We supply builders of pumps, fans and small compressors, who bolt a motor to their own bed and couple or belt it to the machine.
We need a foot-mounted three-phase induction motor of 4 kW for them.

1. Output: 4 kW at the shaft, continuously, in either direction, on 50 Hz. Full-load speed 2,850 rpm or more. It must ride through short peaks of twice the rated torque.
2. Supply: 220 V or 380 V three-phase. The fitter changes over on site with hand tools and no extra parts. At 380 V it must run on existing 10 A circuits.
3. Bed: IEC 60072 frame 100S. Shaft axis 100 mm (+0/-0.5) above a flat bed; four 12 mm holes, 160 mm across by 112 mm along, the first pair 63 mm from the shaft shoulder.
4. Shaft end: 28 j6 x 60 mm, key 8 x 7 x 50 mm, M10 tapped centre. It must reach the customer clean and unmarked.
5. Shaft loads: belt pull up to 700 N at the middle of the shaft end; end thrust up to 80 N either way.
6. Surroundings: dust and hosing down, IP55, air up to 40 °C. No greasing for 15,000 running hours.
7. Safety: a 12 mm test finger must reach no live part and no moving part except the shaft end. Earth connections inside and outside.
8. Cables: entries for two cables of 10 to 14 mm.
9. Size: within 450 mm long, 230 mm wide and 300 mm high, shaft end included. Mass up to 40 kg, with a point for a hoist hook.
10. Volume and cost: 20,000 a year, at a works cost of about 130 euros.
11. Maker: a motor works with its own foundry. The foundry fills no iron section thinner than 4 mm, and it pours aluminium casting alloys but no pure aluminium.

---

**What the load asks**

1. **Torque and belt pull.** At about 2,880 rpm, 4,000 W / 301.6 rad/s = 13.3 N m. I estimate a breakdown torque of 40 N m and size the drive path for that. For the belt I take 800 N, above the 700 N asked.

**Getting 760 W out of a sealed machine**

2. **An outside fan over a finned barrel.** At an estimated 84% efficiency the loss is about 760 W. IP55 rules out blowing air through the windings. A sealed motor without a fan, filling the whole 450 x 230 x 300 envelope, has 0.62 m² of surface. At 12 W/m²K it runs 760 / (0.62 x 12) = 102 K above the air, or 142 °C outside. The polyester film in the slots is normally rated for 130 °C. So a 156 mm fan blows along the fins; its seven straight blades work in both directions.

3. **Frame in grey iron, sand cast.** Die-cast aluminium would be lighter, but the 40 kg limit doesn't need it, and a die for a 238 mm barrel with feet is a large outlay against the cost aim. Fins are 4 mm at the tip, the thinnest that the foundry fills, with 1.5° draft per side. The feet are hollow beside the bolts.

4. **Cowl with a flat underside.** It has a radius of 102 mm, but the axis is only 99.8 mm above the bed. The flat lies 97 mm below the axis and leaves 2.8 mm.

**Holding a 0.4 mm air gap**

5. **Gap of 0.4 mm.** The rotor is 85.2 mm in an 86 mm bore. A small gap keeps the magnetising current down, which helps to stay within the 10 A circuit. The frame bore steps from 154 to 155 to 156 mm: the core passes the rear seat, presses into the middle and stops on the front step. Each shield has its spigot and bearing pocket turned in one chucking.

6. **Shaft in C45, at least 35 mm between the bearings.** The belt puts 800 N x 54 mm = 43 N m on the front bearing. Over a 248 mm span this bends a 35 mm shaft by about 0.011 mm, 3% of the gap. Bending stress in the 30 mm journal is 43,200 / 2,651 = 16 MPa.

7. **Two 6206 bearings.** The front bearing must pass over the 28 mm shaft end, so 30 mm is the next standard bore. The belt loads it with 800 x 302 / 248 = 974 N; (19,500 / 974)³ million turns gives about 46,000 h. The same bearing at the rear means one stock item and one pocket size.

8. **A wave washer instead of a clamped bearing.** Clamping needs an inner cover and sealed screws, which work against the cost aim. The washer gives 120 N at 2.2 mm height, from 4 mm free: 67 N/mm. With 0.3 mm error and both bearings 0.12 mm narrow it gives 84 N, before bearing play and its own tolerance come off.

**One winding for two supplies**

9. **Phases wound for 220 V, six terminals.** Star on 380 V gives 380 / 1.73 = 220 V a phase; delta on 220 V gives the same. Two rows of three studs at 20 mm pitch both ways let the same three links make either connection.

10. **24 slots, 35 turns in each, two 0.95 mm wires per turn.** At an estimated 8.2 A this is 8.2 / 1.42 = 5.8 A/mm². Flux is 220 / (4.44 x 50 x 140 x 0.96) = 7.4 mWb; half of it through 18 x 120 mm of back iron is 1.7 T.

11. **Cage in A356.** Copper bars with brazed rings cost more material and labour. Pure aluminium isn't poured here. A356 has 39% of copper's conductivity against about 60%, so bars are 78 mm² where pure aluminium would need about 51 mm².

**Hoses, fingers and the fitter**

12. **Terminal box on top.** Its lid screws stand 170 mm from the axis. On the side, the width would be 170 + 102 = 272 mm, over the 230 mm limit. Box and lid are die-cast aluminium. Metal lands stop their 2 mm gaskets at 1.6 mm, a 20% squeeze.

13. **Guarded air path.** The grille has 8 mm square openings. At the outlet, 44 ribs on the rear shield leave gaps of about 8 mm. Ribs and ears close nearly half of the outlet, which is the price of the guard.

**How the pieces are made**

- Frame: sand cast feet down with a barrel core and two side cores; bored, milled, drilled, painted.
- Shields: sand cast iron, turned, drilled, painted. Walls stay even and faces have draft.
- Stator and rotor cores: stamped 0.5 mm electrical steel, stacked and ground.
- Cage: gravity die cast through the rotor core; closed slots hold the melt.
- Shaft: turned, keyways milled, seats ground between centres.
- Cowl: 1 mm steel, drawn in one stroke, then pierced; it needs large radii.
- Fan: glass-filled polypropylene, moulded, bore reamed. Shaft cap: moulded polyethylene.
- Terminal board: pressed polyester compound. Links: stamped brass. Nameplate: stamped aluminium. Gaskets: die-cut rubber.
- Slot insulation: polyester film and preformed channel.
- Bought: bearings, lip seals, wave washer, keys, circlip, glands and their plugs, lifting eye and fasteners.

**Order of assembly**

1. Line the slots, draw in coils and wedges, set the phase separators, connect the leads, varnish and bake.
2. Press the wound stator into the frame from the rear and lead six wires up through the pad.
3. Cast the cage, shrink the core on the shaft, grind its outside from the shaft centres, balance, press on the bearings.
4. Slide the rotor in from the rear. Fit the drive shield with its seal, then the rear shield with seal and wave washer.
5. Fit both keys, fan, circlip and cowl. The bolts of the rear shield and the cowl's screws are unevenly spaced, so each fits one way only.
6. Fit gasket, box, board, leads, links and earth screws; test; close the lid.
7. Add glands with their plugs, eye, nameplate and cap.

**Check against the brief**

1. 4 kW and 2,850 rpm: to be tested; estimate 2,880 rpm. Twice rated torque (26.6 N m): to be tested; estimate 40 N m. At 40 N m the key's side carries 2,860 N / 126 mm² = 23 MPa.
2. Both supplies by links alone: met. 10 A: to be tested; estimate 8.2 A. The starting current, several times that, must first be checked against the circuit's fuse or breaker.
3. Feet and axis height: met, 12 mm holes at 160 x 112 mm, the first pair 63 mm from the shoulder; axis at 99.8 mm.
4. Shaft end: met, 28 j6 x 60 mm with its 50 mm key and M10 centre; the cap covers shaft and key.
5. Belt pull: met at 800 N, with 46,000 h of bearing life and 16 MPa in the journal; even tripled for the sharp shoulder, that is far below C45's fatigue limit of about 250 MPa. Outward thrust: met, the front bearing passes it to its pocket's floor. Inward thrust: not shown; the 84 N, less play and tolerance, may fall below 80 N, so a stronger washer must be specified. Inward thrust above the preload can move the rotor by about 1.5 mm.
6. IP55 and winding temperature at 40 °C: to be tested. Greasing: to be tested; estimated grease life 20,000 h.
7. Finger guard: met at the fan, with openings of about 8 mm. At the terminals: met. The 12 mm finger enters a gland's 14 mm bore, where without a cable only a rubber membrane would stop it. A solid plug therefore closes each gland until a cable takes its place; its 20 mm head can't pass the nut's 15.7 mm bore. Earth screws in the box and on the frame: met.
8. Cable entries: met, two glands for 10 to 14 mm.
9. Size: met, 408 x 204 x 269 mm. Mass: met, 30.3 kg rated; a 10% casting and build tolerance gives 33.3 kg. Lifting eye: met, rated 70 kg.
10. Cost: not costed; a costing against the 130 euros must come before release. The iron frame, the unclamped bearings and the single bearing size serve it.
11. Foundry limits: met. Fins and webs are cast at 4 mm or more; thinner finished sections, such as the shields' 3 mm spigot walls, are turned from thicker metal. The cage is A356.

Two more weak spots remain. The estimated 84% efficiency is below class IE2, so markets that require that class are closed to this motor. This stays open: the buyer has yet to say whether they matter, and if so, core and winding must change. The cage may also hold some shrinkage, an estimated 0.7 cm³, in the middle of its bars. Trial castings must be cut open, and the feeding changed if the lost section brings the speed below 2,850 rpm.

design.py (build123d, millimetres) builds the pieces and their assembly, and ends with product, the parts list, where each made piece names the folder of its shop programs. Its other words: bodies: what moves as one, the first standing still; joins: how the copies of a body hold; joints: a tree, each at 0 in the pose drawn; loose: taken away before the rest moves; flexible: thin and springy; order: each copy with the way it comes from, and how far; show: about six seconds of the product at work; stands: false if it is held, hung or bolted down; mounted: what a wall, door or bench holds; in_place: wound, tied or threaded where it sits; yearly: how many are made in a year; spec: the ratings, loads, sizes and flows of such a product; harnesses: wires and cables with their ends, holds and runs, cut to length; tolerances: datums, sizes and fits that matter, by piece. Part 1 of 2:

FILE: design.py
"""Foot-mounted three-phase cage motor, frame 100S: 4 kW, two poles, 220/380 V."""
from math import cos, hypot, radians, sin, sqrt, tan

from build123d import *


# Places along x count from the shaft's shoulder.
AXIS_H = 99.8  # IEC 60072: 100 +0/-0.5, drawn within that band
DRAFT = 1.5

# Frame
FRAME_FRONT, FRAME_REAR = 30, 268  # the rear end lies under the cowl
BARREL_R, BAND_R, BAND_W = 82, 83.5, 6
FRONT_SEAT_D, REAR_SEAT_D, SEAT_CHAMFER = 154, 156, 1  # H7 seats of the shields' spigots
FIN_R, FIN_TIP, FIN_DRAFT, FIN_PITCH = 101.5, 4, 1.5, 14.5  # the foundry fills no thinner fin
FIN_FROM, SHORT_FIN_FROM, FIN_RAMP, FIN_TO = 36, 128, 19, 252
SIDE_FINS = [FIN_PITCH * k for k in range(-2, 5)]
BOTTOM_FINS, BOTTOM_FIN_R = [FIN_PITCH * k for k in range(-2, 3)], 94
SHORT_FINS, LONG_FIN = (-32, -17.5, 17.5, 32), 46.5
RIB_W, RIB_R = 12, 99.5
LEDGE_Y, LEDGE_Z = 69, -60  # the lower ribs stand clear of the foot bolts' heads
LUG_W, LUG_R, LUG_T, BOLT_R = 16, 97.5, 9, 89.5
FRONT_LUGS, LUG_L = (90, 210, 330), 13
REGISTER_D, REGISTER_L = 194, 9  # the front lugs' tips centre the frame for boring
REAR_LUGS, LOWER_REAR_LUG_L = (90, 219, 321), 29  # uneven, so that shield and cowl fit one way only
FOOT_FROM, FOOT_TO, FOOT_IN, FOOT_OUT, FOOT_T, FOOT_RIB_W = 46, 232, 59, 100, 14, 9
FOOT_HOLES_X, FOOT_HOLES_Y, FOOT_HOLE_D = (63, 175), 80, 12  # IEC 60072, 100S
FOOT_POCKETS, FOOT_WALL = ((76, 162), (188, 227)), 5  # the feet are hollow beside the bolts
BOX_X, PAD_W, PAD_TOP = 82, 82, 113
WINDOW_L, WINDOW_W = 50, 64  # for the leads
HOLLOW_L, HOLLOW_W, HOLLOW_H = 70, 46, 15  # lightens the pad above the top lug's blind thread
EYE_X, EYE_BOSS_D, EYE_SEAT = 161, 18, 105
FRAME_EARTH_Y, FRAME_EARTH_Z, FRAME_EARTH_D = 64, 68, 14  # the frame's own earth terminal
PLATE_X, PLATE_R, PLATE_TILT = 151, 99.5, 41
PLATE_L, PLATE_W, PLATE_T, PLATE_SCREWS = 80, 36, 0.5, 73

# Shields, measured outward from their joint faces
SHIELD_R, SHIELD_FACE, SHIELD_WEB, SHIELD_WALL = 82, 23, 19, 4
HUB_R, HUB_TOP = 29.5, 24
BOSS_R, BOSS_L, POCKET_FLOOR = 36, 10, 14  # the bearing's housing
SPIGOT_L, SPIGOT_WALL = 5, 3  # a transition fit, H7/js6
FIELD_R, FACE_RIB_W, FACE_RIB_PITCH = 70, 4, 14
CHUCK_PAD_W, SPOTFACE_D = 12, 20
EAR_W, EAR_T, EAR_CHAMFER = 25, 11, 1  # each ear of the rear shield takes a bolt and a cowl screw
GUARD_W, GUARD_H, GUARD_PLAY, GUARD_GAPS = 4.5, 7, 1.5, (16, 14, 17)  # ribs across the cowl's outlet leave gaps under 8

# Bearings 6206, set against each other by a wave washer as foot motors of this size have them; seals DIN 3760
BEARING_BORE, BEARING_OD, BEARING_W, INNER_RING_D, BALL_D = 30, 62, 16, 40.2, 9.5
SEAL_OD, SEAL_W, SEAL_FLOOR, SEAL_STOP_D, SEAL_LEAD_IN = 47, 7, 22, 40, 20
WAVE_OD, WAVE_ID, WAVE_T, WAVE_H = 61.6, 52.3, 0.7, 2.2  # 4 high when free
FRONT_BEARING_X = FRAME_FRONT - POCKET_FLOOR
REAR_BEARING_X = FRAME_REAR + POCKET_FLOOR - WAVE_H - BEARING_W

# Stator
CORE_X, CORE_L, STATOR_OD, STATOR_BORE, STATOR_TIGHT = 90, 120, 155, 86, 0.06
SLOTS, TOOTH_W, SLOT_MOUTH, SLOT_FROM, SLOT_TO, SLOT_CORNER = 24, 4.8, 2.8, 44, 59.5, 3
LINER_T, CUFF, WEDGE_T, WEDGE_LAP = 0.25, 6, 0.5, 6  # cuff and lap are the creepage from wire to core
END_TURN_GAP, END_TURN_L, END_TURN_IN, END_TURN_OUT = 7, 30, 46, 66
SEPARATOR_RADII, SEPARATOR_W, SEPARATOR_GAP = (52.5, 59), 28, 11  # between the three tiers of end turns
SEPARATOR_LEVELS = (-SEPARATOR_GAP - SEPARATOR_W, CORE_L + SEPARATOR_GAP)
TURNS, WIRE_D, STRANDS, AMPS = 35, 0.95, 2, 8.2  # in each slot: 140 turns a phase, for 220 V

# Rotor
AIR_GAP, ROTOR_BORE, ROTOR_TIGHT, ROTOR_STOCK = 0.4, 36, 0.06, 0.2
ROTOR_OD = STATOR_BORE - 2 * AIR_GAP
# Bars of 78 mm2 and rings of 500 mm2 in A356 (39% IACS) give 1.17 ohm a phase when hot: 4% slip at 4 kW.
BARS, SKEW, BAR_IN, BAR_IN_R, BAR_OUT, BAR_OUT_R = 20, 15, 26, 1.35, 38.5, 3.3
RING_IN, RING_OUT, RING_T, GATE_W, GATE_H = 20, 41.9, 24, 12, 17
VANES, VANE_H, PEG_R = 10, 10, 32

# Shaft: end to IEC 60072 (28 j6 x 60), keyways to DIN 6885 A, groove to DIN 471
END_D, END_L, BODY_D, COLLAR_D, COLLAR_L = 28, 60, 35, 39, 8
JOURNAL_D = BEARING_BORE + 0.01  # k6
KEY_W, KEY_H, KEY_DEPTH, DRIVE_KEY_L, FAN_KEY_L = 8, 7, 4, 50, 20
KEYWAY_W = KEY_W - 0.03  # P9
FAN_X, FAN_SEAT_D, FAN_HUB_L = 295, 25, 26
CLIP_X, CLIP_T, GROOVE_D, GROOVE_W = FAN_X + FAN_HUB_L + 0.2, 1.2, 23.9, 1.3
SHAFT_REAR = FAN_X + FAN_HUB_L + 6
KEYWAYS = [(-END_L / 2, DRIVE_KEY_L, END_D / 2 - KEY_DEPTH), (FAN_X + FAN_HUB_L / 2, FAN_KEY_L, FAN_SEAT_D / 2 - KEY_DEPTH)]  # middle, length, floor
END_THREAD_L, CENTRE_D = 22, 6

# Fan and cowl
FAN_R, FAN_WALL, FAN_TIGHT, BLADES, BLADE_H = 78, 2.5, 0.08, 7, 36
COWL_X, COWL_R, COWL_T, COWL_L = 255, 102, 1, 92
COWL_SKIRT, COWL_END_R, COWL_KNEE, COWL_NOSE = 56, 78, 35, 14
COWL_FLAT = 97  # the underside is flattened to clear the bed
COWL_SCREWS, COWL_SCREW_X, COWL_HOLE_D = (96, 213, 327), FRAME_REAR + EAR_T / 2, 6
EARS, EAR_R = [(a + b) / 2 for a, b in zip(REAR_LUGS, COWL_SCREWS)], COWL_R - COWL_T - 0.2
GRILLE_HOLE, GRILLE_PITCH, GRILLE_R = 8, 10, 62
GRILLE = [(i * GRILLE_PITCH, j * GRILLE_PITCH) for i in range(-6, 7) for j in range(-6, 7) if hypot(i, j) * GRILLE_PITCH < GRILLE_R]

# Terminal box
BOX_W, BOX_H, BOX_WALL, BOX_FLOOR, GLAND_WALL = 98, 46, 3, 4, 6
BOX_SCREWS, LID_SCREWS, COLUMN_R = 64, 87, 7.5
STOP_R, STOP_PLAY = 4.2, 0.3  # box and lid seat on lands round their screws; the box's are milled bare and bond it to the frame
LID_W, LID_T, LID_SKIRT, DECK_W, DECK_H = 103.5, 3, 3.5, 76, 1.5
RECESS_L, RECESS_W = 65, 29
GASKET_W, GASKET_T, GASKET_GAP = 4, 2, 1.6  # wide, thick, and squeezed
BASE_GASKET_R = STOP_R + STOP_PLAY  # the base gasket is a narrow frame round the four lands
BASE_GASKET_IN = BOX_SCREWS + 2 * BASE_GASKET_R
GLAND_PITCH, GLAND_Z, GLAND_Y, GLAND_SEAT_D = 45, 23, 47.8, 34
GLAND_D, GLAND_THREAD, GLAND_AF, GLAND_H, GLAND_BORE = 22.5, 1.411, 27, 32, 14  # PG16, DIN 40430
BOARD_L, BOARD_W, BOARD_H, BOARD_DECK, BOARD_SEAT = 60, 38, 14, 4, 7
STUD_PITCH, EARTH_X, EARTH_H = 20, 37, 16
LINK_W, LINK_T, LUG_GAP, NUT_H = 10, 1, 0.8, 4.7
WASHER_T, LOCK_T, CRINKLE_T = 1, 1.2, 0.5  # M5 washers: plain, split, and waved as pressed flat
BOX_Z = AXIS_H + PAD_TOP + GASKET_GAP
LID_Z = BOX_Z + BOX_H + GASKET_GAP
BOARD_TOP = BOX_Z + BOX_FLOOR + BOARD_H
LINK_Z = BOARD_TOP + 2 * NUT_H + LUG_GAP
TERMINALS = {name: (BOX_X + (k % 3 - 1) * STUD_PITCH, (k // 3 - 0.5) * STUD_PITCH) for k, name in enumerate(("U1", "V1", "W1", "W2", "U2", "V2"))}

# Shaft cap
CAP_WALL, CAP_PLAY, CAP_FLANGE_D, CAP_FLANGE_H, CAP_RIB_L = 1.1, 0.2, 53, 5, 20

# Tapped holes: tap drill and pitch, then the depths of the blind threads
TAPS = {3: (2.5, 0.5), 5: (4.2, 0.8), 8: (6.8, 1.25), 10: (8.5, 1.5)}
BOLT_THREAD_L, EYE_THREAD_L, SCREW_THREAD_L, SHORT_THREAD_L, PLATE_THREAD_L = 16, 15, 12.5, 11, 6.5
M3_CLEAR, M5_CLEAR, M8_CLEAR = 3.4, 5.5, 9  # ISO 273

UP = (Align.CENTER, Align.CENTER, Align.MIN)
DOWN = (Align.CENTER, Align.CENTER, Align.MAX)


def outline(*points):
    """A polygon; a third number rounds that corner."""
    with BuildSketch() as sketch:
        with BuildLine():
            Polyline(*[p[:2] for p in points], close=True)
        make_face()
        for u, v, radius in (p for p in points if len(p) == 3):
            fillet(sketch.vertices().sort_by_distance((u, v, 0))[0], radius)
    return sketch.sketch


def turned(*points):
    """A body of revolution about z, from (radius, z) corners."""
    with BuildPart() as body:
        with BuildSketch(Plane.XZ):
            add(outline(*points))
        revolve(axis=Axis.Z)
    return body.part


def ring(bore, outside, height):
    return turned((bore / 2, 0), (outside / 2, 0), (outside / 2, height), (bore / 2, height))


def drill_depth(size, length):
    return length + 2 * TAPS[size][1]


def tapped(size, length):
    """The room of a blind tapped hole, downward from z = 0."""
    r, depth = TAPS[size][0] / 2, drill_depth(size, length)
    return turned((0, 1), (size / 2, 1), (size / 2, -length), (r, -length), (r, -depth), (0, -depth - r * tan(radians(20))))


def lean(height, angle=DRAFT):
    return height * tan(radians(angle))


def square(pitch):
    return [(u * pitch / 2, v * pitch / 2) for u, v in ((-1, -1), (1, -1), (1, 1), (-1, 1))]


def polar(radius, angle):
    return radius * cos(radians(angle)), radius * sin(radians(angle))


def fin(offset, angle, reach=FIN_R):
    """Section of a fin that points along the angle and stands beside the centre line."""
    root, tip = sqrt((BARREL_R - 4) ** 2 - offset**2), sqrt(reach**2 - offset**2)
    half = FIN_TIP / 2 + lean(tip - root, FIN_DRAFT)
    return Rot(0, 0, angle) * outline((root, offset - half), (tip, offset - FIN_TIP / 2, 1.5), (tip, offset + FIN_TIP / 2, 1.5), (root, offset + half))


def lug(angle, width=LUG_W, reach=LUG_R):
    """Section of a radial lug or rib."""
    root, half = BARREL_R - 4.5, width / 2
    return Rot(0, 0, angle) * outline((root, -half - 0.5), (reach, -half, 2), (reach, half, 2), (root, half + 0.5))


def finned(sections, start):
    """Fins on the barrel, which rise by a ramp at the front and end round at the cowl."""
    with BuildPart() as fins:
        with BuildSketch(Plane.YZ.offset(start)) as section:
            Circle(BARREL_R)
            add(sections)
            fillet([v for v in section.vertices() if abs(hypot(v.X, v.Y) - BARREL_R) < 0.01 and abs(v.Y) > 0.01], 2)
        extrude(amount=FIN_TO - start)
        add(Plane.YZ * turned((0, start), (BARREL_R - 1, start), (FIN_R + 0.7, start + FIN_RAMP, 22), (FIN_R + 0.7, FIN_TO - 1, 11), (BARREL_R - 1, FIN_TO), (0, FIN_TO)), mode=Mode.INTERSECT)
    return fins.part


def foot():
    """The foot on +y, with its leg and rib."""
    sole, relief, top = -AXIS_H, 2.5 - AXIS_H, FOOT_T - AXIS_H
    with BuildPart() as body:
        with BuildSketch(Plane.YZ.offset(FOOT_FROM)):
            add(outline((FOOT_IN, sole), (FOOT_HOLES_Y - 11, sole), (FOOT_HOLES_Y - 8, relief), (FOOT_HOLES_Y + 8, relief), (FOOT_HOLES_Y + 11, sole),
                        (FOOT_OUT, sole), (FOOT_OUT - 0.5, top, 2), (FOOT_IN + 8, top, 3), (FOOT_IN - 5, -58), (FOOT_IN - 14, -66)))
        extrude(amount=FOOT_TO - FOOT_FROM)
        with BuildSketch(Plane.XY.offset(sole)):
            with Locations(((FOOT_FROM + FOOT_TO) / 2, 0)):
                RectangleRounded(FOOT_TO - FOOT_FROM, 2 * FOOT_OUT + 0.2, 4)
        extrude(amount=AXIS_H, taper=-1.1, mode=Mode.INTERSECT)
        with Locations([(x, FOOT_HOLES_Y, sole) for x in FOOT_HOLES_X]):
            Box(28, 24, 4, align=UP)  # the sole is solid under the bolts
        for start, end in FOOT_POCKETS:
            for inset, y, z in ((0, FOOT_OUT - FOOT_WALL, sole), (0.5, FOOT_OUT - FOOT_WALL - 1, top - FOOT_WALL), (1, FOOT_IN + 4, top - FOOT_WALL + 1), (2, FOOT_IN - 10, -62)):
                with BuildSketch(Plane.XY.offset(z)):
                    with Locations(((start + end) / 2, 0)):
                        Rectangle(end - start - 2 * inset, 2 * y)
            loft(ruled=True, mode=Mode.SUBTRACT)
        with BuildSketch(Plane.YZ.offset((FOOT_FROM + FOOT_TO) / 2)):
            add(outline((FOOT_IN + 5, top - 2), (FOOT_OUT - 1, top - 2), (LEDGE_Y - 3, LEDGE_Z + 1), (FOOT_IN - 6, LEDGE_Z + 1)))
        rib = extrude(amount=FOOT_RIB_W / 2, both=True, mode=Mode.PRIVATE).clean()
        add(rib.fillet(2, rib.edges().sort_by(SortBy.LENGTH)[-2:]))
    return body.part


PLATE_SEAT = Pos(PLATE_X, 0, 0) * Rot(PLATE_TILT, 0, 0) * Pos(0, 0, PLATE_R)
PLATE_HOLES = [PLATE_SEAT * Pos(side * PLATE_SCREWS / 2, 0, 0) for side in (-1, 1)]
FRAME_EARTH = Pos(BOX_X, FRAME_EARTH_Y, FRAME_EARTH_Z)
FRONT_BOLTS = [Location((FRAME_FRONT, *polar(BOLT_R, a)), (0, -90, 0)) for a in FRONT_LUGS]
REAR_BOLTS = [Location((FRAME_REAR, *polar(BOLT_R, a)), (0, 90, 0)) for a in REAR_LUGS]


def frame_body(stock=0):
    """The frame's outside, still solid; stock lies on its ends. Its axis is x."""
    front, rear = FRAME_FRONT - stock, FRAME_REAR + stock
    ledge = outline((LEDGE_Y - 21, LEDGE_Z - 4), (LEDGE_Y, LEDGE_Z, 2), (LEDGE_Y, LEDGE_Z + 20))
    with BuildPart() as frame:
        add(Plane.YZ * turned((0, front), (BAND_R, front), (BAND_R, FRAME_FRONT + BAND_W - 1), (BARREL_R, FRAME_FRONT + BAND_W),
                              (BARREL_R, FRAME_REAR - BAND_W), (BAND_R, FRAME_REAR - BAND_W + 1), (BAND_R, rear), (0, rear)))
        add(finned([*[fin(z, 0) for z in SIDE_FINS], *[fin(-z, 180) for z in SIDE_FINS], fin(LONG_FIN, 90), fin(-LONG_FIN, 90),
                    *[fin(y, 270, BOTTOM_FIN_R) for y in BOTTOM_FINS], ledge, ledge.mirror(Plane.YZ)], FIN_FROM))
        add(finned([fin(y, 90) for y in SHORT_FINS], SHORT_FIN_FROM))
        with BuildSketch(Plane.YZ.offset(BOX_X)):  # top rib
            add(lug(90, RIB_W, RIB_R))
        extrude(amount=rear - BOX_X)
        for start, end, angles in ((front, FRAME_FRONT + LUG_L, FRONT_LUGS), (FRAME_REAR - LUG_L, rear, REAR_LUGS[:1]), (FRAME_REAR - LOWER_REAR_LUG_L, rear, REAR_LUGS[1:])):
            with BuildSketch(Plane.YZ.offset(start)):
                add([lug(a) for a in angles])
            extrude(amount=end - start)
        add([foot(), foot().mirror(Plane.XZ)])
        with BuildSketch(Plane.XY.offset(PAD_TOP)):  # pad of the terminal box
            with Locations((BOX_X, 0)):
                RectangleRounded(PAD_W, PAD_W, 5)
        extrude(amount=-45, taper=-1.1)
        with BuildSketch(Plane.XZ):  # webs from the pad to the long fins
            add(outline((BOX_X - PAD_W / 2, 66), (BOX_X - PAD_W / 2 + 12, 84), (BOX_X + PAD_W / 2 - 6, 84), (BOX_X + PAD_W / 2 - 3, 66)))
        extrude(amount=LONG_FIN, both=True)
        with Locations((EYE_X, 0, EYE_SEAT)):
            Cone(EYE_BOSS_D / 2 + 1.5, EYE_BOSS_D / 2, 27, align=DOWN)
        with Locations(FRAME_EARTH):
            Cone(FRAME_EARTH_D / 2 + 1, FRAME_EARTH_D / 2, 24, align=DOWN)
        with BuildSketch(Plane(PLATE_SEAT)):  # pad of the nameplate
            RectangleRounded(PLATE_L + 8, PLATE_W + 8, 3)
        with BuildSketch(Plane(PLATE_SEAT).offset(-20)):
            RectangleRounded(PLATE_L + 14, PLATE_W - 6, 3)
        loft()
    return frame.part


def lead_window():
    with BuildPart() as window:
        with BuildSketch(Plane.XY.offset(60)):
            with Locations((BOX_X, 0)):
                RectangleRounded(WINDOW_L - 3, WINDOW_W - 3, 8)
        extrude(amount=PAD_TOP - 55, taper=-DRAFT)
        with BuildSketch(Plane.XY.offset(PAD_TOP - HOLLOW_H)):
            with Locations((BOX_X, 0)):
                RectangleRounded(HOLLOW_L, HOLLOW_W, 5)
        extrude(amount=HOLLOW_H + 5, taper=-DRAFT)
    return window.part


def make_frame():
    front, seat, rear = FRONT_SEAT_D / 2, STATOR_OD / 2, REAR_SEAT_D / 2
    with BuildPart() as frame:
        add(frame_body())
        add(Plane.YZ * turned((0, FRAME_FRONT), (front + SEAT_CHAMFER, FRAME_FRONT), (front, FRAME_FRONT + SEAT_CHAMFER), (front, CORE_X), (seat, CORE_X), (seat, CORE_X + CORE_L),
                              (rear, CORE_X + CORE_L + 2), (rear, FRAME_REAR - SEAT_CHAMFER), (rear + SEAT_CHAMFER, FRAME_REAR), (0, FRAME_REAR)), mode=Mode.SUBTRACT)
        add(Plane.YZ.offset(FRAME_FRONT) * ring(REGISTER_D, 2 * FIN_R, REGISTER_L), mode=Mode.SUBTRACT)
        add(lead_window(), mode=Mode.SUBTRACT)
        with Locations([(x, side * FOOT_HOLES_Y, -AXIS_H) for x in FOOT_HOLES_X for side in (-1, 1)]):
            Cylinder(FOOT_HOLE_D / 2, FOOT_T + 1, align=UP, mode=Mode.SUBTRACT)
        with Locations(FRONT_BOLTS + REAR_BOLTS):
            add(tapped(8, BOLT_THREAD_L), mode=Mode.SUBTRACT)
        with Locations(FRAME_EARTH):
            add(tapped(5, SHORT_THREAD_L), mode=Mode.SUBTRACT)
        with Locations([(BOX_X + x, y, PAD_TOP) for x, y in square(BOX_SCREWS)]):
            add(tapped(5, SCREW_THREAD_L), mode=Mode.SUBTRACT)
        with Locations((EYE_X, 0, EYE_SEAT)):
            add(tapped(8, EYE_THREAD_L), mode=Mode.SUBTRACT)
        with Locations(PLATE_HOLES):
            add(tapped(3, PLATE_THREAD_L), mode=Mode.SUBTRACT)
    return frame.part


def shield_body(seat_d, face):
    """Bowl and hub of either shield; z points away from the frame."""
    spigot, inside, roof = seat_d / 2, seat_d / 2 - SPIGOT_WALL, SHIELD_WEB - SHIELD_WALL
    return turned((0, -BOSS_L), (BOSS_R, -BOSS_L), (BOSS_R + 1, roof, 3), (inside - 1, roof, 3), (inside, -SPIGOT_L), (spigot - 0.8, -SPIGOT_L),
                  (spigot, 0.8 - SPIGOT_L), (spigot, 0), (SHIELD_R, 0), (SHIELD_R - 2, face, 5), (HUB_R + 1, face), (HUB_R, HUB_TOP), (0, HUB_TOP))


def drive_shield_body():
    rise = SHIELD_FACE - SHIELD_WEB
    with BuildPart() as field:  # the sunk field between the ribs
        add(turned((HUB_R + 2.5, SHIELD_WEB), (FIELD_R - 2, SHIELD_WEB), (FIELD_R, SHIELD_FACE), (HUB_R + 1.5, SHIELD_FACE)))
        for offset in (FACE_RIB_PITCH * k for k in range(-3, 4)):
            with BuildSketch([Plane(Rot(0, 0, a) * Plane.YZ.offset(abs(offset) - FACE_RIB_W / 2).location) for a in (0, 90, 180, 270)]):
                with Locations((offset, SHIELD_WEB + rise / 2)):
                    Trapezoid(FACE_RIB_W + 2 * lean(rise, 10), rise, 80)
            extrude(amount=FIELD_R + FACE_RIB_W, mode=Mode.SUBTRACT)
    with BuildPart() as shield:
        add(shield_body(FRONT_SEAT_D, SHIELD_FACE))
        with BuildSketch():
            add([lug(a) for a in FRONT_LUGS])
        extrude(amount=LUG_T, taper=DRAFT)
        add(field.part, mode=Mode.SUBTRACT)
        with BuildSketch():  # pads for the lathe's jaws
            with PolarLocations(SHIELD_R - 2.5, 3, FRONT_LUGS[0] + 60):
                RectangleRounded(8, CHUCK_PAD_W, 1)
        extrude(amount=SHIELD_FACE - 1, taper=1.2)
    return shield.part


def guard_ribs():
    """Ribs at even steps from ear to ear keep a finger from the fan; their tips follow the cowl and its flat."""
    for start, end, gaps in zip(EARS, (*EARS[1:], EARS[0] + 360), GUARD_GAPS):
        for k in range(1, gaps):
            angle = start + 6 + (end - start - 12) * k / gaps
            wall = COWL_FLAT / max(-sin(radians(angle)), COWL_FLAT / COWL_R)
            length = wall - COWL_T - GUARD_PLAY - (SHIELD_R - 3)
            yield Rot(0, 0, angle) * Pos(SHIELD_R - 3 + length / 2, 0) * RectangleRounded(length, GUARD_W, 1, mode=Mode.PRIVATE)


def rear_shield_body(stock=0):
    tip = [(EAR_R + stock, 0), (EAR_R + 0.8 * stock, EAR_T)] if stock else [(EAR_R, 0), (EAR_R, EAR_T - EAR_CHAMFER), (EAR_R - EAR_CHAMFER, EAR_T)]
    with BuildPart() as shield:
        with BuildSketch():
            add([lug(a, EAR_W, EAR_R + 6) for a in EARS])
        extrude(amount=EAR_T, taper=DRAFT)
        add(turned((0, 0), *tip, (0, EAR_T)), mode=Mode.INTERSECT)
        add(shield_body(REAR_SEAT_D, SHIELD_WEB))
        with BuildSketch():
            add(list(guard_ribs()))
        extrude(amount=GUARD_H, taper=DRAFT)
    return shield.part


# 62 H7 for the 6206, then 47 H8 for the seal, which is pressed in from the inside against a shoulder
SHIELD_BORE = [(BEARING_OD / 2 + 0.8, -BOSS_L), (BEARING_OD / 2, 0.8 - BOSS_L), (BEARING_OD / 2, POCKET_FLOOR), (SEAL_OD / 2 + lean(1, SEAL_LEAD_IN), POCKET_FLOOR),
               (SEAL_OD / 2, POCKET_FLOOR + 1), (SEAL_OD / 2, SEAL_FLOOR), (SEAL_STOP_D / 2, SEAL_FLOOR)]


def bored_shield(body, lugs, seat):
    with BuildPart() as shield:
        add(body)
        add(turned((0, -BOSS_L), *SHIELD_BORE, (SEAL_STOP_D / 2, HUB_TOP), (0, HUB_TOP)), mode=Mode.SUBTRACT)
        with Locations([(*polar(BOLT_R, a), seat) for a in lugs]):
            Cylinder(SPOTFACE_D / 2, HUB_TOP, align=UP, mode=Mode.SUBTRACT)
            Hole(M8_CLEAR / 2)
    return shield.part


def radial(angle, radius, z):
    """A place on a cylinder about z, looking outward."""
    return Rot(0, 0, angle) * Location((radius, 0, z), (0, 90, 0))


EAR_HOLES = [radial(a, EAR_R, COWL_SCREW_X - FRAME_REAR) for a in COWL_SCREWS]


def make_drive_shield():
    return bored_shield(drive_shield_body(), FRONT_LUGS, LUG_T)


def make_rear_shield():
    with BuildPart() as shield:
        add(bored_shield(rear_shield_body(), REAR_LUGS, EAR_T))
        with Locations(EAR_HOLES):
            add(tapped(5, SHORT_THREAD_L), mode=Mode.SUBTRACT)
    return shield.part


def slot_half(radius, inset=0):
    """Half the width of a stator slot between its parallel teeth."""
    return lean(radius, 180 / SLOTS) - (TOOTH_W / 2 + inset) / cos(radians(180 / SLOTS))


def slot(start, inset=0):
    end, corner = SLOT_TO - inset, SLOT_CORNER - inset
    return outline((start, -slot_half(start, inset)), (end, -slot_half(end, inset), corner), (end, slot_half(end, inset), corner), (start, slot_half(start, inset)))


def make_stator_core(stock=0):
    with BuildPart() as core:
        with BuildSketch():
            Circle((STATOR_OD + STATOR_TIGHT) / 2 + stock)
            Circle(STATOR_BORE / 2 - stock, mode=Mode.SUBTRACT)
            with PolarLocations(0, SLOTS):
                add(slot(SLOT_FROM), mode=Mode.SUBTRACT)
            with PolarLocations(STATOR_BORE / 2, SLOTS):
                Rectangle(4, SLOT_MOUTH, mode=Mode.SUBTRACT)
        extrude(amount=CORE_L)
    return core.part


def make_slot_liner():
    with BuildPart() as liner:
        with BuildSketch():
            add(slot(SLOT_FROM))
            add(slot(SLOT_FROM - 1, LINER_T), mode=Mode.SUBTRACT)
        extrude(amount=CORE_L + 2 * CUFF)
    return liner.part


def wedge_side(inset):
    """One face of the wedge, from the tip of one leg round to the other."""
    floor, tip = SLOT_FROM + inset, SLOT_FROM + WEDGE_LAP
    low, high = slot_half(floor, LINER_T + inset), slot_half(tip, LINER_T + inset)
    return [(tip, high), (floor, low, 1 - inset), (floor, -low, 1 - inset), (tip, -high)]


WEDGE_SECTION = wedge_side(0) + wedge_side(WEDGE_T)[::-1]


def make_slot_wedge():
    """A channel of film under the tooth tips, whose legs lap inside the liner."""
    with BuildPart() as wedge:
        with BuildSketch():
            add(outline(*WEDGE_SECTION))
        extrude(amount=CORE_L + 2 * CUFF)
    return wedge.part


def make_inner_separator():
    return ring(2 * SEPARATOR_RADII[0], 2 * (SEPARATOR_RADII[0] + LINER_T), SEPARATOR_W)


def make_outer_separator():
    return ring(2 * SEPARATOR_RADII[1], 2 * (SEPARATOR_RADII[1] + LINER_T), SEPARATOR_W)


def make_winding():
    """Three phases of four coils each, one phase to a tier of the end turns; drawn as the room that they fill."""
    with BuildPart() as winding:
        with BuildSketch(Plane.XY.offset(CORE_L / 2)):
            with PolarLocations(0, SLOTS):
                add(slot(SLOT_FROM + WEDGE_LAP, LINER_T) + outline(*wedge_side(WEDGE_T)))
        extrude(amount=CORE_L / 2 + SEPARATOR_GAP - 0.5, both=True)
        for z in (-END_TURN_GAP - END_TURN_L, CORE_L + END_TURN_GAP):
            add(turned((END_TURN_IN, z, 3), (END_TURN_OUT, z, 6), (END_TURN_OUT, z + END_TURN_L, 6), (END_TURN_IN, z + END_TURN_L, 3)))
        with Locations([(0, 0, z) for z in SEPARATOR_LEVELS]):
            add([make_inner_separator(), make_outer_separator()], mode=Mode.SUBTRACT)
    return winding.part


def rotor_bars():
    """Pear-shaped bars, skewed by one stator slot."""
    with BuildSketch() as section:
        with BuildLine():
            outer = ThreePointArc((BAR_OUT, -BAR_OUT_R), (BAR_OUT + BAR_OUT_R, 0), (BAR_OUT, BAR_OUT_R))
            inner = ThreePointArc((BAR_IN, BAR_IN_R), (BAR_IN - BAR_IN_R, 0), (BAR_IN, -BAR_IN_R))
            Line(outer @ 1, inner @ 0)
            Line(inner @ 1, outer @ 0)
        make_face()
    bar = Solid.extrude_linear_with_rotation(section.face(), (0, 0, 0), (0, 0, CORE_L), SKEW)
    return [Rot(0, 0, 360 * k / BARS) * bar for k in range(BARS)]


def make_rotor_core(stock=0):
    with BuildPart() as core:
        add(ring(ROTOR_BORE - 2 * stock, ROTOR_OD + 2 * stock, CORE_L))
        add(rotor_bars(), mode=Mode.SUBTRACT)
    return core.part


def end_ring():
    """A short-circuit ring with its stirring vanes and balancing pegs."""
    with BuildPart() as end:
        add(turned((RING_IN, 0), (RING_OUT, 0), (RING_OUT - 0.5, RING_T, 1), (RING_IN + 0.7, RING_T, 1)))
        with BuildSketch():  # the land on which the gate is cut off, and its twin for balance
            with PolarLocations(RING_OUT - 1.9, 2):
                Rectangle(4, GATE_W + 0.4)
        extrude(amount=GATE_H + 0.1, taper=1.1)
        with BuildSketch(Plane.XY.offset(RING_T)):
            with PolarLocations(PEG_R, VANES):
                RectangleRounded(14, 4.5, 1.5)
        extrude(amount=VANE_H, taper=2)
        with Locations((0, 0, RING_T)), PolarLocations(PEG_R, VANES, 180 / VANES):
            Cone(2.3, 2, VANE_H / 2, align=UP)
    return end.part


def make_cage():
    with BuildPart() as cage:
        add([Rot(180, 0, 0) * end_ring(), Pos(0, 0, CORE_L) * end_ring(), *rotor_bars()])
    return cage.part


def shaft_profile(stock=0):
    """(radius, x) from the drive end to the fan end; stock lies on what is ground."""
    end, journal, seat = END_D / 2 + stock, JOURNAL_D / 2 + stock, (ROTOR_BORE + ROTOR_TIGHT) / 2 + stock
    body, collar, front = BODY_D / 2, COLLAR_D / 2, FRONT_BEARING_X + BEARING_W
    nose, lead_in, fan = END_D / 2 - 1, BEARING_BORE / 2 - 0.3, FAN_SEAT_D / 2
    return [(nose, -END_L), (end, 1 - END_L), (end, 0), (lead_in, 0), (journal, 1), (journal, front), (body, front),
            (body, CORE_X - COLLAR_L - 3), (collar, CORE_X - COLLAR_L), (collar, CORE_X), (seat, CORE_X), (seat, CORE_X + CORE_L - 1),
            (body, CORE_X + CORE_L), (body, REAR_BEARING_X), (journal, REAR_BEARING_X), (journal, FAN_X - 3.5 - 3 * stock), (BEARING_BORE / 2 - lean(3.5, SEAL_LEAD_IN), FAN_X),
            (fan + stock, FAN_X), (fan + stock, SHAFT_REAR - 1), (fan - 1, SHAFT_REAR)]


def make_shaft():
    with BuildPart() as shaft:
        add(turned((0, -END_L), *shaft_profile(), (CENTRE_D / 2, SHAFT_REAR), (0, SHAFT_REAR - lean(CENTRE_D / 2, 60))))
        with Locations((0, 0, CLIP_X)):
            add(ring(GROOVE_D, END_D + 1, GROOVE_W), mode=Mode.SUBTRACT)
        with Locations(Location((0, 0, -END_L), (180, 0, 0))):  # tapped centre after DIN 332 D M10
            add(tapped(10, END_THREAD_L), mode=Mode.SUBTRACT)
            Cone(0, CENTRE_D, lean(CENTRE_D, 60), align=DOWN, mode=Mode.SUBTRACT)
        for middle, length, floor in KEYWAYS:
            with BuildSketch(Plane.ZX.offset(floor)):
                with Locations((middle, 0)):
                    SlotOverall(length, KEYWAY_W)
            extrude(amount=KEY_H, mode=Mode.SUBTRACT)
    return shaft.part


def fan_bore():
    """The hub's bore as moulded, with stock for the reamer, and its DIN 6885 keyway."""
    r, half = FAN_SEAT_D / 2 - 0.35, FAN_HUB_L / 2
    slack = lean(half, 0.55)
    with BuildPart() as bore:
        Cone(r + slack, r, half, align=UP)
        with BuildSketch():
            Rectangle(KEY_W + 2 * slack, FAN_SEAT_D / 2 + 3.3 + slack, align=(Align.CENTER, Align.MIN))
        extrude(amount=half, taper=0.55)
        mirror(about=Plane.XY.offset(half))
    return bore.part


def fan_moulding():
    hub = FAN_SEAT_D / 2 + 3.5
    with BuildPart() as blade:
        with BuildSketch(Plane.YZ.offset(hub - 2)):
            Trapezoid(FAN_WALL - 0.3, BLADE_H, 89.4, align=(Align.CENTER, Align.MIN))
        extrude(amount=FAN_R)
        with BuildSketch(Plane.XZ):
            add(outline((0, 0), (FAN_R - 1, 0), (FAN_R - 2, BLADE_H - 12), (FAN_R - 12, BLADE_H), (FAN_R / 2 + 5, BLADE_H), (hub + 6, FAN_HUB_L - 3), (0, FAN_HUB_L - 3)))
        extrude(amount=FAN_WALL, both=True, mode=Mode.INTERSECT)
    with BuildPart() as fan:
        add(turned((0, 0), (FAN_R, 0), (FAN_R, FAN_WALL), (hub, FAN_WALL), (hub - 0.4, FAN_HUB_L), (0, FAN_HUB_L)))
        with BuildSketch():  # wall round the keyway
            with Locations((0, hub - 3)):
                RectangleRounded(KEY_W + 6, 12, 2)
        extrude(amount=FAN_HUB_L, taper=1)
        with PolarLocations(0, BLADES, 90):
            add(blade.part)
        add(fan_bore(), mode=Mode.SUBTRACT)
    return fan.part


def make_fan():
    with BuildPart() as fan:
        add(fan_moulding())
        Hole((FAN_SEAT_D - FAN_TIGHT) / 2)  # tight over the hub's whole length
    return fan.part


def cowl_form(inset=0):
    """All that the cowl's outside encloses, or with an inset its inside."""
    slope = (COWL_R - COWL_END_R) / (COWL_L - COWL_SKIRT)
    shift = inset * hypot(1, slope)
    with BuildPart() as form:
        add(turned((0, 0), (COWL_R - inset, 0), (COWL_R - inset, COWL_SKIRT - (shift - inset) / slope, COWL_KNEE - inset),
                   (COWL_END_R - shift + inset * slope, COWL_L - inset, COWL_NOSE - inset), (0, COWL_L - inset)))
        split(bisect_by=Plane.ZX.offset(inset - COWL_FLAT))
    return form.part


def make_cowl():
    with BuildPart() as cowl:
        add(cowl_form())
        add(cowl_form(COWL_T), mode=Mode.SUBTRACT)
        with Locations([radial(a, COWL_R, COWL_SCREW_X - COWL_X) for a in COWL_SCREWS]):
            Cylinder(COWL_HOLE_D / 2, 6, mode=Mode.SUBTRACT)
        with BuildSketch(Plane.XY.offset(COWL_L)):
            with Locations(GRILLE):
                RectangleRounded(GRILLE_HOLE, GRILLE_HOLE, 1)
        extrude(amount=-COWL_T, mode=Mode.SUBTRACT)
    return cowl.part


def box_mouth(wall=BOX_WALL):
    """The opening at the box's rim, between the four screw columns."""
    side, front, column = BOX_W / 2 - wall, BOX_W / 2 - GLAND_WALL, LID_SCREWS / 2 - COLUMN_R
    half = [(column, -front), (column, -column, COLUMN_R - 1), (side, -column), (side, column), (column, column, COLUMN_R - 1), (column, side)]
    return half + [(-p[0], *p[1:]) for p in reversed(half)]


def box_outside():
    with BuildPart() as body:
        with BuildSketch(Plane.XY.offset(BOX_H)):
            RectangleRounded(BOX_W, BOX_W, 5)
        extrude(amount=-BOX_H, taper=DRAFT)
        fillet(body.faces().sort_by(Axis.Z)[0].edges(), 1.5)
        with GridLocations(STUD_PITCH, 0, 2, 1):  # bosses for the board's screws
            Cone(5, 5.3, 7, align=DOWN)
        with Locations(square(BOX_SCREWS)):
            Cone(STOP_R - 0.1, STOP_R, GASKET_GAP, align=DOWN)
        with Locations(square(LID_SCREWS - 4)):  # the screw columns are cored from below
            Cone(4, 3.1, BOX_H - SCREW_THREAD_L - 5, align=UP, mode=Mode.SUBTRACT)
    return body.part


def box_inside():
    with BuildPart() as room:
        with BuildSketch(Plane.XY.offset(BOX_H)):
            add(outline(*box_mouth()))
        extrude(amount=BOX_FLOOR - BOX_H, taper=DRAFT)
        with Locations((EARTH_X, 0, BOX_FLOOR)):  # earth boss
            Cone(5.4, 5, EARTH_H - BOX_FLOOR, align=UP, mode=Mode.SUBTRACT)
        with BuildSketch(Plane.XY.offset(BOX_FLOOR)):  # the leads come up on both sides of the board
            with GridLocations(0, (WINDOW_W + BOARD_W) / 2, 1, 2):
                RectangleRounded(WINDOW_L, (WINDOW_W - BOARD_W) / 2, 3)
        extrude(amount=-BOX_FLOOR, taper=5)
    return room.part


GLAND_SEATS = [Location((side * GLAND_PITCH / 2, -GLAND_Y, GLAND_Z), (90, 0, 0)) for side in (-1, 1)]


def make_terminal_box():
    with BuildPart() as box:
        add(box_outside())
        add(box_inside(), mode=Mode.SUBTRACT)
        with Locations(GLAND_SEATS):
            Cylinder(GLAND_SEAT_D / 2, 3, align=UP, mode=Mode.SUBTRACT)
            Cylinder(GLAND_D / 2, GLAND_WALL + 1, align=DOWN, mode=Mode.SUBTRACT)
        with Locations([(x, y, BOX_H) for x, y in square(LID_SCREWS)]):
            add(tapped(5, SCREW_THREAD_L), mode=Mode.SUBTRACT)
        with Locations((EARTH_X, 0, EARTH_H)):
            add(tapped(5, SHORT_THREAD_L), mode=Mode.SUBTRACT)
        with Locations(square(BOX_SCREWS)):
            Hole(M5_CLEAR / 2)
        with GridLocations(STUD_PITCH, 0, 2, 1):
            Hole(2.5)
    return box.part


def lid_outside():
    with BuildPart() as lid:
        with BuildSketch(Plane.XY.offset(-LID_SKIRT)):
            RectangleRounded(LID_W, LID_W, 5)
        extrude(amount=LID_SKIRT + LID_T, taper=2.5)
        fillet(lid.faces().sort_by(Axis.Z)[-1].edges(), 0.6)
        with BuildSketch(Plane.XY.offset(LID_T)):  # raised deck, from end to end between the screws
            RectangleRounded(LID_W - 2, DECK_W, 2)
        extrude(amount=DECK_H, taper=30)
        with BuildSketch(Plane.XY.offset(LID_T + DECK_H)):
            RectangleRounded(RECESS_L, RECESS_W, 4)
        extrude(amount=-1.2, taper=20, mode=Mode.SUBTRACT)
    return lid.part


def lid_inside():
    with BuildPart() as room:
        with BuildSketch(Plane.XY.offset(-LID_SKIRT)):
            RectangleRounded(BOX_W + 1.4, BOX_W + 1.4, 5)
        extrude(amount=LID_SKIRT, taper=5)
        with BuildSketch():  # the deck is hollow
            RectangleRounded(BOX_W - 2 * GLAND_WALL, DECK_W - 2 * LID_T, 5)
        extrude(amount=DECK_H, taper=30)
        with BuildSketch():  # lands in the corners
            with Locations(square(LID_SCREWS + 2 * STOP_R)):
                RectangleRounded(4 * STOP_R, 4 * STOP_R, STOP_R)
        extrude(amount=-GASKET_GAP, taper=2, mode=Mode.SUBTRACT)
        with Locations([(x, y, -GASKET_GAP) for x, y in square(LID_SCREWS)]):
            Cone(3, M5_CLEAR / 2, GASKET_GAP + LID_T, align=UP)
    return room.part


def make_lid():
    with BuildPart() as lid:
        add(lid_outside())
        add(lid_inside(), mode=Mode.SUBTRACT)
    return lid.part


def lid_gasket_edge():
    """The gasket follows the box's rim and passes inside the screws."""
    edge, notch = BOX_W / 2, LID_SCREWS / 2 - STOP_R - STOP_PLAY
    half = [(notch, -edge), (notch, -notch, STOP_R), (edge, -notch), (edge, notch), (notch, notch, STOP_R), (notch, edge)]
    return half + [(-p[0], *p[1:]) for p in reversed(half)]


def make_lid_gasket():
    with BuildPart() as gasket:
        with BuildSketch():
            add(outline(*lid_gasket_edge()))
            add(outline(*box_mouth(GASKET_W)), mode=Mode.SUBTRACT)
        extrude(amount=GASKET_T)
    return gasket.part


def make_base_gasket():
    with BuildPart() as gasket:
        with BuildSketch():
            RectangleRounded(PAD_W, PAD_W, 5)
            RectangleRounded(BASE_GASKET_IN, BASE_GASKET_IN, BASE_GASKET_R, mode=Mode.SUBTRACT)
        extrude(amount=GASKET_T)
    return gasket.part


def make_terminal_board():
    with BuildPart() as board:
        with BuildSketch():
            RectangleRounded(BOARD_L, BOARD_W, 4)
        extrude(amount=BOARD_H, taper=DRAFT)
        with BuildSketch():  # pockets keep the studs' heads from turning, 6.5 clear of the box
            with GridLocations(STUD_PITCH, STUD_PITCH, 3, 2):
                RegularPolygon(4.3, 6, major_radius=False)
        extrude(amount=BOARD_H - BOARD_DECK, taper=1.2, mode=Mode.SUBTRACT)
        with GridLocations(STUD_PITCH, STUD_PITCH, 3, 2):
            Cone(2.9, 2.6, BOARD_H, align=UP, mode=Mode.SUBTRACT)
        with Locations((0, 0, BOARD_SEAT)), GridLocations(STUD_PITCH, 0, 2, 1):
            Cone(5.4, 5.6, BOARD_H - BOARD_SEAT, align=UP, mode=Mode.SUBTRACT)
            Cone(2.9, 2.75, BOARD_SEAT, align=DOWN, mode=Mode.SUBTRACT)
    return board.part


def make_link():
    with BuildPart() as link:
        with BuildSketch():
            RectangleRounded(STUD_PITCH + LINK_W, LINK_W, 4)
            with GridLocations(STUD_PITCH, 0, 2, 1):
                Circle(M5_CLEAR / 2, mode=Mode.SUBTRACT)
        extrude(amount=LINK_T)
    return link.part


def make_nameplate():
    with BuildPart() as plate:
        with BuildSketch():
            RectangleRounded(PLATE_L, PLATE_W, 2)
            with GridLocations(PLATE_SCREWS, 0, 2, 1):
                Circle(M3_CLEAR / 2, mode=Mode.SUBTRACT)
        extrude(amount=PLATE_T)
    return plate.part


def cap_form(wall=0):
    """The room in the shaft cap, or with a wall its outside."""
    tip, rim = END_D / 2 + CAP_PLAY + wall, CAP_FLANGE_D / 2
    mouth, crown = tip + 0.6, tip + KEY_H - KEY_DEPTH
    with BuildPart() as form:
        add(turned((0, -END_L - wall), (tip, -END_L - wall, 0.5 + wall), (mouth, -0.3 - wall), (rim, CAP_FLANGE_H - wall), *[(rim, CAP_FLANGE_H)] * bool(wall), (0, CAP_FLANGE_H)))
        with BuildSketch(Plane.XY.offset(-END_L - wall)):  # hood over the key
            RectangleRounded(KEY_W + 2 * (CAP_PLAY + wall), crown, 0.3 + wall, align=(Align.CENTER, Align.MIN))
        extrude(amount=END_L + wall + CAP_FLANGE_H - 1, taper=-0.55)
        if not wall:
            with Locations((0, 0, -END_L)), PolarLocations(END_D / 2 + 1, 3, 30):  # ribs that grip the shaft
                Cone(1.25, 0.85, CAP_RIB_L, align=UP, mode=Mode.SUBTRACT)
    return form.part


def make_shaft_cap():
    with BuildPart() as cap:
        add(cap_form(CAP_WALL))
        add(cap_form(), mode=Mode.SUBTRACT)
    return cap.part


# Bought parts
def hexagon(flats, height):
    r, edge = flats / 2, 0.06 * flats
    with BuildPart() as body:
        with BuildSketch():
            RegularPolygon(r, 6, major_radius=False)
        extrude(amount=height)
        add(turned((0, 0), (1.2 * r, 0), (1.2 * r, height - edge), (0.96 * r, height), (0, height)), mode=Mode.INTERSECT)
    return body.part


def make_hex_bolt(size, length, flats, head):
    with BuildPart() as bolt:
        add(hexagon(flats, head))
        Cylinder(size / 2, length, align=DOWN)
    return bolt.part


def make_pan_screw(size, length, head_d, head):
    with BuildPart() as screw:
        add(turned((0, -length), (size / 2, -length), (size / 2, 0), (head_d / 2, 0), (head_d / 2, head, 0.6 * head), (0, head)))
        with Locations((0, 0, head)), PolarLocations(0, 2, angular_range=180):
            Box(size, size / 5, head / 2, align=DOWN, mode=Mode.SUBTRACT)
    return screw.part


def make_nut():
    with BuildPart() as nut:
        add(hexagon(8, NUT_H))
        Hole(2.5)
    return nut.part


def make_spring_washer(bore, outside, thickness):
    with BuildPart() as washer:
        add(ring(bore, outside, thickness))
        with Locations(Location((outside / 2, 0, thickness / 2), (30, 0, 0))):
            Box(outside / 2, thickness / 4, 4 * thickness, mode=Mode.SUBTRACT)
    return washer.part


def make_serrated_washer():
    with BuildPart() as washer:
        add(ring(5.3, 10, WASHER_T))
        with PolarLocations(3, 8):
            Box(2, 0.4, WASHER_T, align=UP, mode=Mode.SUBTRACT)
    return washer.part


def make_key(length):
    with BuildPart() as key:
        with BuildSketch():
            SlotOverall(length, KEY_W)
        extrude(amount=KEY_H)
        chamfer(key.faces().filter_by(Axis.Z).edges(), 0.3)
    return key.part


def ball_row(play=0):
    return Pos(0, 0, BEARING_W / 2) * Torus((BEARING_BORE + BEARING_OD) / 4, BALL_D / 2 + play, mode=Mode.PRIVATE)


def make_bearing_inner_ring():
    """The inner ring, with the room in which the balls roll."""
    with BuildPart() as inner:
        add([ring(BEARING_BORE, INNER_RING_D, BEARING_W), ball_row()])
    return inner.part


def make_bearing_outer_ring():
    """The outer ring, with its raceway and both grease shields."""
    with BuildPart() as outer:
        add(ring(INNER_RING_D + 0.6, BEARING_OD, BEARING_W))
        add(ball_row(0.02), mode=Mode.SUBTRACT)
    return outer.part


def make_shaft_seal():
    lip, rim = BEARING_BORE / 2, SEAL_OD / 2
    return turned((rim - 0.6, 0), (rim, 0.7), (rim, SEAL_W - 0.7), (rim - 0.6, SEAL_W), (rim - 2.4, SEAL_W), (rim - 2.4, 2), (lip + 2.2, 2),
                  (lip + 2.8, 4.6), (lip + 2.1, 6.6), (lip + 1.6, 6.6), (lip, 5), (lip + 1.4, 2), (lip + 1.5, 1.3), (lip, 0.7), (lip, 0.3), (lip + 1.5, 0))


def make_wave_washer():
    wave = (WAVE_H - WAVE_T) / 2
    rims = [Edge.make_spline([(*polar(d / 2, a), wave + wave * cos(radians(3 * a))) for a in range(0, 360, 10)], periodic=True) for d in (WAVE_ID, WAVE_OD)]
    with BuildPart() as washer:
        extrude(Face.make_surface_from_curves(*rims), amount=WAVE_T, dir=(0, 0, 1))
    return washer.part


def make_circlip():
    inner = GROOVE_D / 2
    with BuildPart() as clip:
        with BuildSketch():
            with Locations((0, 0.6)):
                Circle(inner + 2.4)
            with Locations((0, -inner - 1)):
                RectangleRounded(11.8, 6, 1.5)
                Rectangle(3.8, 10, mode=Mode.SUBTRACT)
            Circle(inner, mode=Mode.SUBTRACT)
            with Locations((0, -inner - 1.8)), GridLocations(7.8, 0, 2, 1):
                Circle(1, mode=Mode.SUBTRACT)
        extrude(amount=CLIP_T)
    return clip.part


def make_eye_bolt():
    with BuildPart() as eye:
        add(turned((0, -13), (4, -13), (4, 0), (7.5, 0), (7.5, 7, 2), (0, 7)))
        with Locations(Location((0, 0, 20.5), (90, 0, 0))):
            Torus(14.2, 3)
    return eye.part


def make_gland_body():
    with BuildPart() as body:
        with Locations((0, 0, 2)):
            add(hexagon(GLAND_AF, 5))
        with Locations((0, 0, -7)):
            Cylinder(GLAND_D / 2, 27, align=UP)
        Cylinder(GLAND_BORE / 2 + 0.8, GLAND_H - 0.5, align=UP)
        with Locations((0, 0, GLAND_H)), PolarLocations(GLAND_BORE / 2, 16):  # slits between the clamping fingers
            Box(3, 0.6, 8, align=DOWN, mode=Mode.SUBTRACT)
        Hole(GLAND_BORE / 2)
        with Locations((0, 0, 18)):  # seat of the sleeve's rim
            Cylinder(GLAND_BORE / 2 + 1, 1, align=UP, mode=Mode.SUBTRACT)
    return body.part


def make_gland_nut():
    with BuildPart() as nut:
        with Locations((0, 0, 10)):
            add(hexagon(GLAND_AF, 12))
        add(turned((0, 10), (GLAND_AF / 2 - 0.3, 10), (GLAND_AF / 2 - 0.3, GLAND_H, 5), (0, GLAND_H)))
        Cylinder(GLAND_D / 2, 20, align=UP, mode=Mode.SUBTRACT)
        Hole(GLAND_BORE / 2 + 0.85)
    return nut.part


def make_gland_sleeve():
    """The rubber sleeve, shut by a membrane until a cable is fitted."""
    r = GLAND_BORE / 2
    return turned((0, 18), (r + 1, 18), (r + 1, 19), (r, 19), (r, GLAND_H - 1), (r - 1, GLAND_H - 1), (r - 1, 19), (0, 19))


def make_gland_plug():
    """A solid pin in the sleeve, in a cable's place; its head can't pass the nut."""
    r = GLAND_BORE / 2 - 1
    return turned((0, 20), (r, 20), (r, GLAND_H), (r + 4, GLAND_H), (r + 4, GLAND_H + 2), (0, GLAND_H + 2))


def on_axis(x, turn=0):
    """A place on the motor's axis: z toward the fan, y up."""
    return Pos(x, 0, AXIS_H) * Plane.YZ.location * Rot(0, 0, turn)

if __name__ == "__main__":
    front, rear = on_axis(FRAME_FRONT) * Rot(0, 180, 0), on_axis(FRAME_REAR)
    frame_at, box_at = Pos(0, 0, AXIS_H), Pos(BOX_X, 0, BOX_Z)
    bolt_seats = [end * Pos(*polar(BOLT_R, a), seat) * Rot(0, 0, a + 30) for end, lugs, seat in ((front, FRONT_LUGS, LUG_T), (rear, REAR_LUGS, EAR_T)) for a in lugs]
    cowl_seats = [on_axis(COWL_SCREW_X) * radial(a, COWL_R, 0) for a in COWL_SCREWS]
    lid_seats = [Pos(BOX_X + x, y, LID_Z + LID_T) for x, y in square(LID_SCREWS)]
    gland_seats = [box_at * seat * Rot(0, 0, 30) for seat in GLAND_SEATS]
    earth_seats = [box_at * Pos(EARTH_X, 0, EARTH_H), frame_at * FRAME_EARTH]
    box_seats = [box_at * Pos(x, y, BOX_FLOOR) for x, y in square(BOX_SCREWS)]
    board_seats = [box_at * Pos(side * STUD_PITCH / 2, 0, BOX_FLOOR + BOARD_SEAT) for side in (-1, 1)]
    slot_places = [on_axis(CORE_X - CUFF, 360 * k / SLOTS) for k in range(SLOTS)]
    bearing_places = [on_axis(FRONT_BEARING_X), on_axis(REAR_BEARING_X)]
    key_places = [Pos(x, 0, AXIS_H + floor) for x, _, floor in KEYWAYS]
    # Star: the links overlap on the far row, and washers fill the levels between them.
    link_places = [Pos(BOX_X + side * STUD_PITCH / 2, STUD_PITCH / 2, LINK_Z + level * LINK_T) for level, side in enumerate((-1, 1, -1))]
    studs, washer_levels, nut_levels = list(TERMINALS.values()), (0, 0, 0, 1, 3, 0), (1, 1, 1, 3, 4, 2)
    nut_seats = [Pos(x, y, LINK_Z + level * LINK_T) for (x, y), level in zip(studs, nut_levels)]

    liner, wedge, link, seal = make_slot_liner(), make_slot_wedge(), make_link(), make_shaft_seal()
    inner_separator, outer_separator = make_inner_separator(), make_outer_separator()
    inner_ring, outer_ring = make_bearing_inner_ring(), make_bearing_outer_ring()
    shield_bolt, lid_screw, stud = make_hex_bolt(8, 25, 13, 5.3), make_hex_bolt(5, 16, 8, 3.5), make_hex_bolt(5, 25, 8, 3.5)
    long_screw, short_screw, plate_screw = make_pan_screw(5, 16, 9.5, 3.7), make_pan_screw(5, 12, 9.5, 3.7), make_pan_screw(3, 6, 5.6, 2.4)
    nut, washer, crinkle_washer, serrated_washer = make_nut(), ring(5.3, 10, WASHER_T), ring(5.3, 10, CRINKLE_T), make_serrated_washer()
    spring_washer, lock_washer = make_spring_washer(8.4, 14.8, 2), make_spring_washer(5.6, 9.2, LOCK_T)
    gland_body, gland_nut, gland_sleeve, gland_washer = make_gland_body(), make_gland_nut(), make_gland_sleeve(), ring(GLAND_D, GLAND_SEAT_D - 1, 2)
    gland_plug = make_gland_plug()

    assembly = Compound(children=[
        frame_at * make_frame(),  # Frame-1
        on_axis(CORE_X) * make_stator_core(),  # Stator core-1
        *[place * liner for place in slot_places],  # Slot liner
        *[place * wedge for place in slot_places],  # Slot wedge
        on_axis(CORE_X) * make_winding(),  # Winding-1
        *[on_axis(CORE_X + z) * inner_separator for z in SEPARATOR_LEVELS],  # Inner phase separator
        *[on_axis(CORE_X + z) * outer_separator for z in SEPARATOR_LEVELS],  # Outer phase separator
        on_axis(0) * make_shaft(),  # Shaft-1
        on_axis(CORE_X) * make_rotor_core(),  # Rotor core-1
        on_axis(CORE_X) * make_cage(),  # Rotor cage-1
        *[place * inner_ring for place in bearing_places],  # Bearing inner ring
        *[place * outer_ring for place in bearing_places],  # Bearing outer ring
        on_axis(REAR_BEARING_X + BEARING_W) * make_wave_washer(),  # Wave washer-1
        front * make_drive_shield(),  # Drive shield-1
        rear * make_rear_shield(),  # Rear shield-1
        *[seat * spring_washer for seat in bolt_seats],  # Spring washer
        *[seat * Pos(0, 0, 2) * shield_bolt for seat in bolt_seats],  # Shield bolt
        *[end * Location((0, 0, SEAL_FLOOR), (180, 0, 0)) * seal for end in (front, rear)],  # Shaft seal
        key_places[0] * make_key(DRIVE_KEY_L),  # Drive key-1
        key_places[1] * make_key(FAN_KEY_L),  # Fan key-1
        on_axis(FAN_X) * make_fan(),  # Fan-1
        on_axis(CLIP_X + GROOVE_W - CLIP_T) * make_circlip(),  # Circlip-1
        on_axis(COWL_X) * make_cowl(),  # Fan cowl-1
        *[seat * washer for seat in (*cowl_seats, *earth_seats)],  # Washer
        *[seat * Pos(0, 0, WASHER_T) * lock_washer for seat in (*cowl_seats, *earth_seats)],  # Lock washer
        *[seat * lock_washer for seat in (*box_seats, *nut_seats)],  # Lock washer
        *[seat * crinkle_washer for seat in board_seats],  # Crinkle washer
        *[seat * serrated_washer for seat in lid_seats],  # Serrated washer
        *[seat * Pos(0, 0, WASHER_T + LOCK_T) * short_screw for seat in cowl_seats],  # Cowl screw
